Electricians, fitters and householders need one hand tool that holds, pulls, bends and twists wire and small parts, cuts wire up to hard steel, and flattens soft sleeves. We want a pair of combination pliers for the hardware-shop shelf. It is a cheap product, so cost decides between designs that do the job. We expect to sell 100,000 a year.

The tool is worked by one squeezing hand, often gloved or oily, and opened with a finger between the handles. It lives in pouches and damp vans. It is not sold for live work and carries no voltage rating. ISO 5746 covers the type, and ISO 5744 the test wire.

The maker is a general hand-tool firm with plastics moulding, presswork, machining, forging, heat treatment, grinding and wire forming. It buys castings, sintered parts, fasteners, springs, plating and special heat treatment.

| Need | Target |
|---|---|
| Cut 1.6 mm steel wire of 1,600 MPa (parts at about 1,800 N), laid at the cutter's inner end | 480 N at most on the handles, 90 mm behind the pivot |
| Cutting edges after that wire | no dents |
| Steel parts under that 480 N | no yielding |
| Grip at the tip per 100 N of hand force, same place | at least 150 N |
| Opening at the tips | at least 30 mm |
| Height of a flattened sleeve | 2.5 to 5.5 mm |
| Nose at the tip, shut | within 12 x 12 mm |
| Room between shut handles, from 70 mm behind the pivot | at least 25 mm |
| Handle length for the hand | at least 95 mm |
| Length; width shut | at most 220 mm; 70 mm |
| Mass | at most 380 g |
| Left part open | stays there |

The designer's answer:

**How long a jaw**

The jaw length comes first, because two targets pull on it. With the hand 90 mm behind the pivot, 150 N at the tip per 100 N of squeeze allows a jaw of 90 / 1.5 = 60 mm at most. An opening of 30 mm wants a long jaw: if the halves swing 45 degrees, the tips part by 2 x L x sin 22.5, so L must be at least 39.2 mm. I take 49 mm. That gives a ratio of 90 / 49 = 1.84 and an opening of 37.5 mm.

Behind the pivot I need a guard, then at least 95 mm for the hand. With the throat behind the guard about 42 mm back and the tail at 151 mm, the hand gets about 108 mm and its middle falls near the 90 mm mark. The whole tool is 200 mm long.

The test wire needs 1,800 N. At 480 N and 90 mm it may therefore lie no farther than 480 x 90 / 1,800 = 24 mm from the pivot, so the cutter goes right against the joint. With the wire at 15 mm the ratio is 6, and 300 N of hand force cuts it.

**The joint**

A box joint, with one half passing through a slot in the other, puts the rivet in double shear. But that half must be opened hot, threaded and closed again, which is dear in a cheap tool. In a lap joint each half has a disc half as thick as the head, and the rivet has one shear plane. The worst squeeze I can picture is 480 N at 140 mm, near the tail, with wire too hard to cut lying against the joint at 13.5 mm. The rivet then carries 480 x 140 / 13.5 + 480 = 5.5 kN. On a 7.02 mm shank (38.7 mm²) that is 141 MPa. At 42 HRC it yields in shear at about 650 MPa. Single shear is enough, so I take the lap joint.

The head is 12 mm thick, so each disc is 6 mm. The discs are 25.5 mm across, which leaves about 8 mm of metal round the 9.3 mm rivet seat. Each half has a recess of 13 mm radius for the other's disc. The heel of each jaw is cut at 19 degrees and each shoulder at 26 degrees, so flat faces meet after 45 degrees and make a solid stop.

A screw would allow adjustment but needs a thread and can work loose. A shouldered rivet lets a stack of tolerances set the end play. I use one plain shank: 0.02 mm tight in the back half's 7.00 mm bore and 0.03 mm free in the front half's 7.05 mm bore. Its tail is spun into a 90 degree countersink until the joint is snug. That friction also holds the tool part open. I estimate that a lever's weight turns it with 50 to 60 N mm, so the joint is set to a drag of 80 to 150 N mm.

The rivet is 23MnB4, cold headed from wire. Its journal is hardened to 42 HRC against wear, and the tail stays soft so that it can be spun.

**Where the cutting edge lies**

If the edges lay in the middle of the thickness, one forging could serve as both halves. But a 35 degree bevel from there to the face is 6 / tan 35 = 8.6 mm wide, and the jaw is only about 10.7 mm wide at the cutter's front end. I put the edges 2.2 mm below the front face instead, with a bevel 3 mm wide and a relief pocket open to the back for the offcut. The price is two different halves, since the pocket is sunk from the disc's side in one and from the other side in the other. The rest of the forging is common.

The edges run from the joint disc, about 13 mm from the pivot, to 30.5 mm. Their included angle is 70 degrees, with a 0.2 mm land. Tip and teeth stand back 0.05 mm on each jaw, so that the edges meet first. Nine V-grooves at 1.5 mm pitch do the gripping behind a plain 4 mm tip land. The nose tapers to 9.6 x 9.6 mm.

Behind the joint, two serrated faces lean apart by 5 degrees each. Shut, they leave 2.8 mm at the disc and about 4.8 mm where the grips begin.

**Steel levers with a bowed tang**

Halves cut from 12 mm plate need no forging dies. But the tang would be 12 mm thick all along, adding about 50 g to the pair. In a grip 15 mm thick it would leave 1.5 mm a side for all the plastic. Forging lets the tang taper, and 100,000 pairs a year spread the cost of the dies. The halves are 42CrMo4, parted at mid-thickness, with 6 degrees of draft and 1.5 mm radii. The lap recess, pocket, facets and nose taper are forged in. The lap gets 1 mm of stock for milling and the faces 0.5 mm for grinding. Away from the disc, the head's outline and both serrations run straight through the thickness, so they can be broached. The tang stays as forged.

A straight tang between the same two ends would leave only about 12 mm between the grips at 70 mm behind the pivot. So the tang bows outward, and the room from there back is about 28 mm or more. It follows a single arc of about 213 mm radius and tapers along it, so a finished grip can be slid on round that arc. The worst section in bending lies 69 mm behind the pivot, where the tang is 8.3 mm wide and 9 mm thick, with a section modulus of about 81 mm³ after draft and corners. With 480 N at 140 mm the stress is 480 x 71 / 81 = 420 MPa. The steel at 48 HRC yields at about 1,350 MPa.

The jaw's root is worse. In the back half, the recess's sharp corner crosses the foot of the jaw. I cut a groove there, 4 mm wide and 1.3 mm deep with a 1.5 mm radius, under the front disc. The inner bevel runs out through the recess, so no fin is left, and its foot has a 0.5 mm radius.

Hard wire would dent edges of 48 HRC, while 56 HRC right through would make the lap corners brittle. So the halves are hardened and tempered to 48 HRC, and the edges alone are induction hardened to 56 HRC, 1.6 mm deep, by a contract hardener.

**Grips**

A dipped coat is cheapest but gives no guard. I mould a plasticised PVC core, which strips off a curved core pin and takes glue. Its guard stands about 3 mm proud of the throat. A 1.5 mm TPE cushion is moulded over the outer edge and tail as a second shot. Moulding the grips apart keeps the steel out of the mould.

**Assembly**

The front half is laid on the back half, the rivet pressed in from the front and its tail spun. The bare pair is ground flush and its edges dressed to meet. Then the edges are hardened, tempered at 160 °C and tried on test wire. The grips go on last, warm and with glue, because they would not survive that heat. No parts are bought.

**Check**

- Test wire: met by the lever sums, 300 N with the wire at 15 mm. At the cutter's front end it would take about 610 N, so hard wire must go to the inner end.
- Undented edges: to be tested. They depend wholly on the contract hardening; without it they are at 48 HRC and fail. No lot may ship without a hardness test.
- No yielding at 480 N: missed locally. The main sections hold, and I estimate a peak of 1,160 MPa at the back half's jaw root. But the 0.2 mm corner of each crimping face, in compression, will set at the first full squeeze. The sharp point where the front half's edge meets its disc will also set by a trace, in tension, and endurance samples must be searched for cracks there and in the groove. Before release both spots need a larger radius, worked out to keep the steel below its 1,350 MPa yield at 480 N, and the back half's edge must clear the one at the disc. The model has none of these changes yet: it still has the 0.2 mm corners and the sharp point. With the hand at the tail, the jaw root also passes yield, so the groove's radius or the metal behind it must grow too.
- Tip grip: met, 184 N per 100 N.
- Opening: met, 37.5 mm. The grips then stand about 128 mm apart over their outsides at the hand's middle, too wide for many hands. The stop must come down to about 38 degrees, which still parts the tips by 2 x 49 x sin 19 = 31.9 mm but only brings the grips to about 119 mm. If hands still can't span that, the jaw must grow toward its 60 mm limit, so that a smaller swing will do. The handles can come in by only about 3 mm before the room between them falls short.
- Sleeve height: met, 2.8 to 4.8 mm.
- Nose: met, 9.6 x 9.6 mm. The tips keep a 0.1 mm gap, so they can't hold finer foil or wire until the 0.05 mm relief is reduced.
- Room between handles: met, about 28 mm at the narrowest.
- Handle length: met, about 108 mm.
- Length and width: met, 200 mm and about 62 mm.
- Mass: met, about 325 g.
- Staying open: to be tested, as the drag is set by hand.
- Gloved or oily hand: a finger 90 mm back opens it with 150 / 90 = 1.7 N. The hold with oil on the grips isn't shown and needs a trial.
- Damp: missed. The heads are bare ground steel and will rust. They need a finish that slows rust, such as black oxide before the grips go on and oil after, so that the glue still holds.
- ISO 5746: not shown; its sizes and test values have yet to be compared with the design.
- Low cost: not costed. Forged halves must be priced against plate, and these grips against a dipped coat, before the dies and moulds are ordered.

design.py (build123d, millimetres) builds the pieces and their assembly, and ends with product, the parts list, where each made piece names the folder of its shop programs. Its other words: bodies: what moves as one, the first standing still; joins: how the copies of a body hold; joints: a tree, each at 0 in the pose drawn; holds_by: the pair that keeps a setting, or hand, or load; stops: copies that meet at the end of a range; order: each copy with the way it comes from, and how far; show: about six seconds of the product at work; stands: false if it is held, hung or bolted down; set: formed after fitting; in_place: wound, tied or threaded where it sits; yearly: how many are made in a year; spec: the ratings, loads, sizes and flows of such a product; turn: leaves its place by turning.

FILE: design.py
"""Combination pliers, 200 mm: two forged halves on a flush rivet, with two-shot grips pushed onto their tangs.

Every piece is drawn about the pivot: nose toward +Y, jaw on -X, handle on +X, the half's own disc on +Z.
"""
import functools
import math

from build123d import *

NOSE, TAIL = 49, 151  # from the pivot
OPENING = 45  # until the side notches close
STEEL, BODY_HRC = "alloy steel 42CrMo4", 48
EDGE_HRC, EDGE_DEPTH, EDGE_TEMPER = 56, 1.6, 160  # the cutting edges are hardened a second time, by induction
RIVET_STEEL, RIVET_HRC = "bolt steel 23MnB4", 42  # hard on the journal and past the lap plane; the tail stays soft
GRIP_PLASTIC = "PVC"  # a plasticised grade, which strips off a curved core pin and takes glue

# Head
THICK = 12
FACE = THICK / 2
HEAD_HALF = 15.2
NOSE_HALF, NOSE_DROP = 4.8, 0.2
CHEEK = (-15, 17)
DISC_R = 12.75
RECESS_R, ROOT_R = DISC_R + 0.25, 0.2
HEEL_ANGLE = 19
SHOULDER_ANGLE = OPENING - HEEL_ANGLE
CORNER_R, TIP_R = 1.2, 1.5  # corners of the side notches against quench cracks, and the tips that swing into them
HIP, HIP_R = (HEAD_HALF, -12), 25
NECK = (13.7, -19)
TAPER_FROM, NOSE_THICK = 24, 9.6  # the nose thins on both faces
JAW_FACET = ((-14.8, 4.5), (-4.2, NOSE))  # where the 45 degree facets meet the face
HIP_FACET = ((15.4, -7), (12.6, -20.5))
FACET_DEPTH = 5.5

# Serrations: 90 degree grooves
JAW_TEETH, JAW_PITCH, JAW_FIRST = 9, 1.5, 44.5
JAW_DEPTH, JAW_DEEPER = 0.5, 0.05
JAW_RELIEF = 0.05  # tip and teeth stand back, so that the cutting edges meet first
CRIMP_TEETH, CRIMP_PITCH, CRIMP_FIRST, CRIMP_DEPTH = 9, 1.1, -15, 0.4
CRIMP_GAP, CRIMP_ANGLE, CRIMP_END = 2.8, 5, -34

# Side cutter
CUTTER_END, BEVEL_WIDTH = 30.5, 3
BEVEL_FROM = {1: DISC_R, -1: DISC_R - 0.25}  # the outer bevel ends at the front half's disc, and runs out into the back half's recess
BEVEL_ANGLE, EDGE_LAND = 35, 0.2
BEVEL_RISE = BEVEL_WIDTH * math.tan(math.radians(BEVEL_ANGLE))
EDGE_Z = FACE - BEVEL_RISE - EDGE_LAND / 2
POCKET_WIDTH, POCKET_Z = 6, 2 * EDGE_Z - FACE  # relief pocket behind the edge
BEVEL_RUN, BEVEL_R = 6, 2.2  # the inner bevel runs out over the pocket's floor
INNER_FROM = {1: DISC_R, -1: 11.5}  # the back half's inner bevel runs right through into its lap, and leaves no fin at the jaw's root
INNER_ROOT_R = {1: 0, -1: 0.5}  # the foot of the back half's inner bevel crosses the jaw's root, and is rounded
GROOVE_WIDE, GROOVE_R, GROOVE_FROM, GROOVE_ARC = 4, 1.5, 140, -50  # takes the lap's sharp corner out of the back half's jaw root
GROOVE_DEEP = GROOVE_R - ROOT_R
LINK_AT, LINK_D = (-2.6, RECESS_R), 6  # opens the front half's pocket into its lap

# Rivet
RIVET_HEAD = 9.3
HEAD_HIGH, HEAD_PLAY, HEAD_FILLET, LEAD_IN = 1.5, 0.1, 0.2, 0.3
TIGHT_BORE, SHANK, FREE_BORE = 7, 7.02, 7.05  # one plain shank: pressed into the back half, free in the front half

# Forging
FACE_STOCK, LAP_STOCK = 0.5, 1  # the faces fit nothing and are only ground over; the lap is milled
FORGE_DRAFT, FORGE_R, FORGED_CORNER_R = 6, 1.5, 3
FORGED_FACE, PUNCH_FROM = FACE + FACE_STOCK, FACE + 1
FORGED_DISC_R, FORGED_RECESS_R = DISC_R + 1.3, RECESS_R - 0.5
FORGED_HEAD = [(1.4, 50.4), (-5.8, 50.4), (-16.3, 17), (-16.6, 3.5), (-10, -6), (-0.6, -6), (0.8, -23), (12, -22.5), (16, -12), (17, -5.5), (10, 5), (1.4, 6)]
FORGED_LAP = [(11, 19), (-22, -4), (-11, -20), (22, 3)]  # the band over which the recess is open to both sides

# Tang: it tapers along one arc, so that the grip slides on round that arc
ARC_CENTRE, GLUE_GAP = (-190, -102), 0.1
TANG = [  # angle on the arc, inner and outer radius, half thickness, corner radius
    (24, 208.6, 220.8, 6.3, 1.5),
    (21, 206.4, 219.2, 6, 1.5),
    (17, 207, 217.8, 5.5, 1.8),
    (13, 207.8, 217, 4.9, 2),
    (9, 208.6, 216.9, 4.5, 2),
    (5, 208.8, 216.8, 4.2, 2),
    (1, 208.9, 216.7, 4.1, 2),
    (-3, 209.2, 216.5, 3.9, 2),
    (-7, 210, 216.3, 3.5, 2),
    (-10.5, 211.2, 216.2, 3, 2),
]
TANG_TIP = [TANG[-1], (-10.8, 211.6, 215.8, 2.6, 1.7), (-11, 212.4, 215, 1.7, 1)]
SOCKET_END = (-11.5, 212.1, 216.1, 2.8, 1.8)

# Grip. Rows of the lofts: inner point, outer point, half thickness, corner radius
FLARE = [
    ((1.3, -24), (15.5, -17), 8, 1.8),
    ((1.5, -28), (16.2, -22.5), 8, 2.1),
    ((1.9, -31.5), (18.5, -25.8), 8.1, 2.6),
    ((2.4, -35), (21.3, -27.6), 8.5, 3),
    ((3.1, -38), (24.3, -28.5), 9.4, 3.5),
]
THROAT = [
    ((5.1, -46), (25.2, -32.5), 9.5, 4),
    ((7.2, -48.5), (23.4, -37.5), 8.4, 4.5),
    ((8.9, -51.5), (22.2, -42.5), 7.7, 4.8),
    ((10.3, -54.5), (22.6, -46.5), 7.5, 5),
]
HANDLE = [
    THROAT[-1],
    ((14.2, -67.5), (27.3, -62), 7.5, 5.3),
    ((16.2, -80.5), (30.3, -78), 7.5, 5.5),
    ((16.6, -93), (31.1, -92.5), 7.5, 5.5),
    ((15.7, -106), (30.2, -106), 7.5, 5.5),
    ((14.3, -119), (28.6, -119), 7.3, 5.5),
    ((14, -132), (27.6, -132), 7, 5.3),
    ((15, -144.5), (27, -144.5), 6.4, 4.8),
]
DOME = [HANDLE[-1], ((16.2, -148), (25.8, -148), 5.2, 3.9), ((17.7, -150), (24.3, -150), 3.6, 2.7), ((19.2, -TAIL), (22.8, -TAIL), 2, 1.4)]
GRIP_DRAFT, INNER_ROUND = 3, 0.6  # the corners toward the other handle are tighter
MOUTH = [(0, -25.6), (12.6, -19), (20, -19)]
SLOT_END, SLOT_DEEP, SLOT_HALF = -29.5, 6, FACE + 0.3  # the inner wall is open where the crimping face runs out
NUB, NUB_HALF = [(1, -30.8), (3.6, -40), (4.5, -40), (4.5, SLOT_END), (2.2, SLOT_END)], 5
PEG_AT, PEG_D = (20.4, -136), 3.5  # holes of the pins that steady the mould's core; the cushion fills them

# Cushion: its border along the flank, from the outer edge round to the inner edge
CUSHION = 1.5
BORDER = [(25, -48.2), (22.8, -49.2), (20.8, -51.6), (20.2, -55), (21.5, -60), (23.1, -68), (24.5, -80), (24.8, -91), (24, -104),
          (22.7, -116), (21.9, -124), (20.6, -128), (17, -130.8), (14, -129.3), (12.5, -127.5)]


def section(inner, outer, high, radius, slope, inner_round, lean):
    """A drafted, round-cornered section that stands on the parting plane."""
    a, b = Vector(inner), Vector(outer)
    way = (b - a).normalized()
    with BuildSketch(Plane((a + b) / 2, way, (way.Y, -way.X, math.tan(math.radians(lean))))) as s:
        Trapezoid((b - a).length, high, 90 - slope, align=(Align.CENTER, Align.MIN))
        left, right = s.vertices().group_by(Axis.Y)[-1].sort_by(Axis.X)
        fillet(left, radius * inner_round)
        fillet(s.vertices().sort_by_distance(right)[0], radius)
    return s.sketch


def lofted(rows, slope=GRIP_DRAFT, inner_round=INNER_ROUND, end=False):
    """What lies above the parting plane; a free end leans in by the draft."""
    with BuildPart() as p:
        loft([section(*row, slope, inner_round, slope * (end and row is rows[-1])) for row in rows])
    return p.part


def sunk(row, depth, ahead=0):
    """The row that lies so deep under another."""
    a, b = Vector(row[0]), Vector(row[1])
    inward, shift = (b - a).normalized() * depth, Vector(0, ahead)
    return a + inward + shift, b - inward + shift, row[2] - depth, row[3] - depth


def crimp_x(y):
    return CRIMP_GAP / 2 - (y + DISC_R) * math.tan(math.radians(CRIMP_ANGLE))


def tang(rows, gap=0, end=False):
    """A loft through rows that stand square to the tang's arc."""
    def at(angle, radius):
        return Vector(ARC_CENTRE) + Vector(radius, 0).rotate(Axis.Z, angle)
    return lofted([sunk((at(a, inner), at(a, outer), *rest), -gap) for a, inner, outer, *rest in rows], FORGE_DRAFT, 1, end)


def forged(points, high, disc=0):
    """A drafted pad with round corners and edges."""
    with BuildPart() as p:
        with BuildSketch() as s:
            Polygon(*points, align=None)
            if disc:
                Circle(disc)
            fillet(s.vertices(), FORGED_CORNER_R)
        extrude(amount=high)
        draft(p.faces().sort_by(Axis.Z)[1:-1], Plane.XY, FORGE_DRAFT)
        fillet(p.edges().group_by(Axis.Z)[-1], FORGE_R)
    return p.part


def face_cuts():
    """The taper of the nose and the two facets, on one face."""
    drop = FORGED_FACE - NOSE_THICK / 2
    radius = ((NOSE - TAPER_FROM) ** 2 + drop**2) / (2 * drop)
    with BuildPart() as p:
        with BuildSketch(Plane.YZ):
            with Locations((TAPER_FROM, FORGED_FACE - radius)):
                Rectangle(NOSE, radius + 1, align=Align.MIN)
                Circle(radius, mode=Mode.SUBTRACT)
        extrude(amount=2 * HEAD_HALF, both=True)
        for a, b in (map(Vector, line) for line in (JAW_FACET, HIP_FACET)):
            with BuildSketch(Plane((a + b) / 2 + Vector(0, 0, FACE), (b - a).rotate(Axis.Z, 90), b - a)):
                Polygon((-1, 1), (FACET_DEPTH, -FACET_DEPTH), (FACET_DEPTH, 1), align=None)
            extrude(amount=(b - a).length / 2 + 3, both=True)
    return p.part


@functools.cache
def forging():
    """With facets, nose taper and lap recess, before the relief pocket is sunk into one face or the other."""
    with BuildPart() as p:
        add(forged(FORGED_HEAD, FORGED_FACE, FORGED_DISC_R))
        add(face_cuts(), mode=Mode.SUBTRACT)
        add([tang(TANG), tang(TANG_TIP, end=True)])
        mirror(about=Plane.XY)
        with Locations((0, 0, -PUNCH_FROM)):
            add(forged(FORGED_LAP, PUNCH_FROM - LAP_STOCK, FORGED_RECESS_R), mode=Mode.SUBTRACT)
    return p.part


def relief_pocket(side):
    corners = [(-POCKET_WIDTH, DISC_R), (2 * POCKET_WIDTH, DISC_R), (2 * POCKET_WIDTH, CUTTER_END), (-POCKET_WIDTH, CUTTER_END)]
    pocket = Pos(0, 0, -PUNCH_FROM) * forged(corners, PUNCH_FROM + POCKET_Z)
    return pocket if side > 0 else pocket.mirror(Plane.XY)


def outline(disc, stock=0):
    """The head's outline on the disc's side, or on the side that is recessed for the other half's disc; stock lies on the jaw's inner face."""
    heel = (-HEAD_HALF, HEAD_HALF * math.tan(math.radians(HEEL_ANGLE)))
    shoulder = (HEAD_HALF, -HEAD_HALF * math.tan(math.radians(SHOULDER_ANGLE)))
    crimp = [(crimp_x(y), y) for y in (-DISC_R / 2, CRIMP_END)]
    round_tang = [(crimp_x(CRIMP_END), -TAIL), (2 * HEAD_HALF, -TAIL), (2 * HEAD_HALF, CRIMP_END)]
    with BuildSketch() as s:
        Polygon((0, 0), (stock, DISC_R / 2), (stock, NOSE), (-NOSE_HALF, NOSE - NOSE_DROP), CHEEK, heel, align=None)
        Polygon((0, 0), *crimp, *round_tang, NECK, HIP, shoulder, align=None)
        Circle(DISC_R, mode=Mode.ADD if disc else Mode.SUBTRACT)
        fillet(s.vertices().sort_by_distance(HIP)[0], HIP_R)
        fillet([s.vertices().sort_by_distance(Vector(end).normalized() * DISC_R)[0] for end in (heel, shoulder)], CORNER_R if disc else TIP_R)
        if disc:
            fillet(s.vertices().sort_by_distance((CRIMP_GAP / 2, -DISC_R))[0], ROOT_R)
    return s.sketch


def serrations():
    with BuildSketch() as s:
        for k in range(JAW_TEETH):
            x, y = -JAW_DEPTH - k * JAW_DEEPER, JAW_FIRST - k * JAW_PITCH
            Polygon((x, y), (x + JAW_PITCH, y - JAW_PITCH), (x + JAW_PITCH, y + JAW_PITCH), align=None)
        for k in range(CRIMP_TEETH):
            y = CRIMP_FIRST - k * CRIMP_PITCH
            x = crimp_x(y) + CRIMP_DEPTH
            Polygon((x, y), (x - 1, y + 1), (x - 1, y - 1), align=None)
    return s.sketch


@functools.cache
def plain_half():
    """What both halves have in common."""
    with BuildPart() as lap:
        Cylinder(RECESS_R, THICK, align=(Align.CENTER, Align.CENTER, Align.MAX))
        fillet(lap.edges().group_by(Axis.Z)[-1], ROOT_R)
    with BuildPart() as p:
        extrude(outline(True), FACE)
        extrude(outline(False), -FACE)
        add(lap, mode=Mode.SUBTRACT)
        add(forging(), mode=Mode.INTERSECT)
        with BuildSketch():
            add(serrations())
            with Locations((-JAW_RELIEF, CUTTER_END)):
                Rectangle(1, NOSE, align=Align.MIN)
        extrude(amount=THICK, both=True, mode=Mode.SUBTRACT)
    return p.part


def make_half(side, bore):
    """side: 1 if the cutting edge lies near the face that has the disc, -1 if near the other."""
    outer, inner = (side * (EDGE_Z + way * EDGE_LAND / 2) for way in (1, -1))
    with BuildPart() as bevel:
        with BuildSketch(Location((0, INNER_FROM[side], inner), (0, -side * BEVEL_ANGLE, 0))):
            RectangleRounded(2 * BEVEL_RUN, CUTTER_END - INNER_FROM[side], BEVEL_R, align=(Align.CENTER, Align.MIN))
        extrude(amount=-side * THICK)
        if INNER_ROOT_R[side]:
            fillet(bevel.faces().sort_by(Axis.Z)[0].edges(), INNER_ROOT_R[side])
    with BuildPart() as p:
        add(plain_half())
        add(relief_pocket(side), mode=Mode.SUBTRACT)
        with BuildSketch(Plane.XZ.offset(-BEVEL_FROM[side])):
            Polygon((0, outer), (0, side * FACE), (-BEVEL_WIDTH, side * FACE), align=None)
        extrude(amount=BEVEL_FROM[side] - CUTTER_END, mode=Mode.SUBTRACT)
        add(bevel, mode=Mode.SUBTRACT)
        Hole(bore / 2)
    return p.part


def make_front_half():
    with BuildPart() as p:
        add(make_half(1, FREE_BORE))
        with Locations(LINK_AT):
            Cylinder(LINK_D / 2, THICK, align=(Align.CENTER, Align.CENTER, Align.MAX), mode=Mode.SUBTRACT)
        with Locations((0, 0, FACE)):
            Hole(RIVET_HEAD / 2, HEAD_HIGH)
        with Locations((0, 0, FACE - HEAD_HIGH)):
            Cone(FREE_BORE / 2, FREE_BORE / 2 + LEAD_IN, LEAD_IN, align=(Align.CENTER, Align.CENTER, Align.MAX), mode=Mode.SUBTRACT)
    return p.part


def make_back_half():
    path = CenterArc((0, 0), RECESS_R - GROOVE_WIDE / 2, GROOVE_FROM, GROOVE_ARC)
    with BuildPart() as groove:
        with BuildSketch(Plane.XY.offset(GROOVE_DEEP)):
            SlotArc(path, GROOVE_WIDE)
        extrude(amount=FACE, dir=(0, 0, -1))
        fillet(groove.edges().group_by(Axis.Z)[-1], GROOVE_R)
    with BuildPart() as p:
        add(make_half(-1, TIGHT_BORE))
        add(groove, mode=Mode.SUBTRACT)
        with Locations((0, 0, FACE)):
            CounterSinkHole(TIGHT_BORE / 2, RIVET_HEAD / 2, THICK, 90)
        with Locations(Rot(180, 0, 0)):
            CounterSinkHole(TIGHT_BORE / 2, TIGHT_BORE / 2 + LEAD_IN, THICK, 90)
    return p.part


def rivet(tail):
    """Flat head and plain shank, down to the given points of the tail."""
    head, seat = (RIVET_HEAD - HEAD_PLAY) / 2, FACE - HEAD_HIGH
    with BuildPart() as p:
        with BuildSketch(Plane.XZ) as s:
            Polygon((0, FACE), (0, tail[0][1]), *tail, (SHANK / 2, seat), (head, seat), (head, FACE), align=None)
            fillet(s.vertices().sort_by_distance((SHANK / 2, seat))[0], HEAD_FILLET)
        revolve(axis=Axis.Z)
    return p.part


def make_rivet():
    """As set: the tail fills the back half's countersink, and draws the head snug on its seat and the lap faces together."""
    return rivet([(RIVET_HEAD / 2, -FACE), (SHANK / 2, (RIVET_HEAD - SHANK) / 2 - FACE)])


@functools.cache
def grip_top():
    """The outside of the finished grip, above its parting plane."""
    with BuildPart() as p:
        for rows in (FLARE, [FLARE[-1], THROAT[0]], THROAT, HANDLE):
            add(lofted(rows))
        add(lofted(DOME, end=True))
        with BuildSketch():
            Polygon(*NUB, align=None)
        extrude(amount=NUB_HALF, taper=GRIP_DRAFT)
        with BuildSketch():
            Polygon(*MOUTH[::-1], (0, -TAIL - 9), (40, -TAIL - 9), (40, -25), align=None)
        extrude(amount=THICK, taper=1, mode=Mode.INTERSECT)
    return p.part


@functools.cache
def cushion_zone():
    """All beyond the cushion's border, less the core that lies under the cushion."""
    with BuildPart() as p:
        with BuildSketch(Plane.XY.offset(-1)):
            with BuildLine():
                Spline(*BORDER)
                Polyline(BORDER[-1], (10, -TAIL - 5), (35, -TAIL - 5), (35, BORDER[0][1]), BORDER[0])
            make_face()
        extrude(amount=THICK, dir=(0, 0, 1))
        under = [sunk(row, CUSHION) for row in HANDLE]
        tip = [under[-1], sunk(DOME[1], CUSHION, 0.5), sunk(DOME[2], CUSHION - 0.5, CUSHION - 1)]
        add([lofted(under), lofted(tip, end=True)], mode=Mode.SUBTRACT)
        with Locations(PEG_AT):
            Cylinder(PEG_D / 2, 2 * FORGED_FACE)
    return p.part


@functools.cache
def core_top():
    return grip_top() - cushion_zone()


@functools.cache
def socket():
    """The room for the tang, with the slot at its mouth."""
    with BuildPart() as p:
        add(tang([*TANG, SOCKET_END], GLUE_GAP))
        mirror(about=Plane.XY)
        with Locations((0, SLOT_END)):
            Box(SLOT_DEEP, THICK, 2 * SLOT_HALF, align=(Align.MIN, Align.MIN, Align.CENTER))
    return p.part


def make_grip_core():
    with BuildPart() as p:
        add(core_top())
        mirror(about=Plane.XY)
        add(socket(), mode=Mode.SUBTRACT)
    return p.part


def make_cushion():
    with BuildPart() as p:
        add(grip_top())
        add(cushion_zone(), mode=Mode.INTERSECT)
        mirror(about=Plane.XY)
        add(socket(), mode=Mode.SUBTRACT)
    return p.part


if __name__ == "__main__":
    front = Pos(0, 0, TAIL) * Rot(90, 0, 0)
    back = front * Rot(0, 180, 0)
    core, cushion = make_grip_core(), make_cushion()
    assembly = Compound(children=[
        back * make_back_half(),  # Back half-1
        front * make_front_half(),  # Front half-1
        front * make_rivet(),  # Rivet-1
        back * core,  # Grip core-1
        front * core,  # Grip core-2
        back * cushion,  # Cushion-1
        front * cushion,  # Cushion-2
    ])

HALVES = ["Front half-1", "Back half-1"]
GRIP_TURN = TANG[0][0] - TANG_TIP[-1][0]
product = {
    "name": "Combination pliers, 200 mm",
    "yearly": 100000,
    "pieces": {
        # The shop hardens a piece only once, right through; the edges' induction hardening is sent out
        "Back half": {"folder": "back_half", "material": STEEL, "finish": "ground steel"},
        "Front half": {"folder": "front_half", "material": STEEL, "finish": "ground steel"},
        "Rivet": {"folder": "rivet", "material": RIVET_STEEL, "finish": "ground steel", "set": True},
        "Grip core": {"folder": "grip_core", "material": GRIP_PLASTIC, "finish": "#ff7420 plastic"},
        "Cushion": {"folder": "cushion", "material": "TPE", "finish": "black rubber"},
    },
    "bodies": {
        "back lever": ["Back half-1", "Rivet-1", "Grip core-1", "Cushion-1"],
        "front lever": ["Front half-1", "Grip core-2", "Cushion-2"],
    },
    "joins": [
        ["Rivet-1", "Back half-1", "press"],
        ["Rivet-1", "Back half-1", "stake"],
        ["Grip core-1", "Back half-1", "glue"],
        ["Grip core-2", "Front half-1", "glue"],
        ["Cushion-1", "Grip core-1", "overmould"],
        ["Cushion-2", "Grip core-2", "overmould"],
    ],
    "joints": [{"name": "pivot", "type": "hinge", "on": "back lever", "moves": "front lever", "at": [0, 0, TAIL], "axis": [0, -1, 0],
                "range": [0, OPENING], "holds_by": ["Rivet-1", "Front half-1"]}],  # the rivet is set to a drag of 80 to 150 N mm
    "stops": [
        {"joint": "pivot", "at": 0, "between": HALVES},  # edge on edge
        {"joint": "pivot", "at": OPENING, "between": HALVES},  # heel on shoulder
    ],
    "order": [
        {"put": ["Back half-1"]},
        {"put": ["Front half-1"], "from": [0, -1, 0], "travel": 25},
        {"put": ["Rivet-1"], "from": [0, -1, 0], "travel": 20},
        # The bare, riveted pair is ground flush and has its edges dressed to meet
        # A contract hardener then induction hardens and tempers both edges; each pair cuts test wire before it gets its grips
        # Each cushion is moulded in place on its core, and the finished grip is pushed on warm, with glue
        {"group": "left grip", "steps": [{"put": ["Grip core-1"]}, {"put": ["Cushion-1"], "in_place": "poured"}]},
        {"put": ["@left grip"], "turn": {"at": [-ARC_CENTRE[0], 0, TAIL + ARC_CENTRE[1]], "axis": [0, -1, 0], "angle": GRIP_TURN}, "from": [0, 0, -1], "travel": 10},
        {"group": "right grip", "steps": [{"put": ["Grip core-2"]}, {"put": ["Cushion-2"], "in_place": "poured"}]},
        {"put": ["@right grip"], "turn": {"at": [ARC_CENTRE[0], 0, TAIL + ARC_CENTRE[1]], "axis": [0, 1, 0], "angle": GRIP_TURN}, "from": [0, 0, -1], "travel": 10},
    ],
    "show": [
        {"move": {"pivot": OPENING}, "seconds": 1.5},
        {"move": {"pivot": 0}, "seconds": 1.5},
        {"move": {"pivot": OPENING / 2}, "seconds": 1.5},
        {"move": {"pivot": 0}, "seconds": 1.5},
    ],
    "stands": False,  # held in the hand
    "spec": {"size": [62, 19, NOSE + TAIL], "grams": 325, "loads": [{"joint": "pivot", "newtons": 480}]},
}
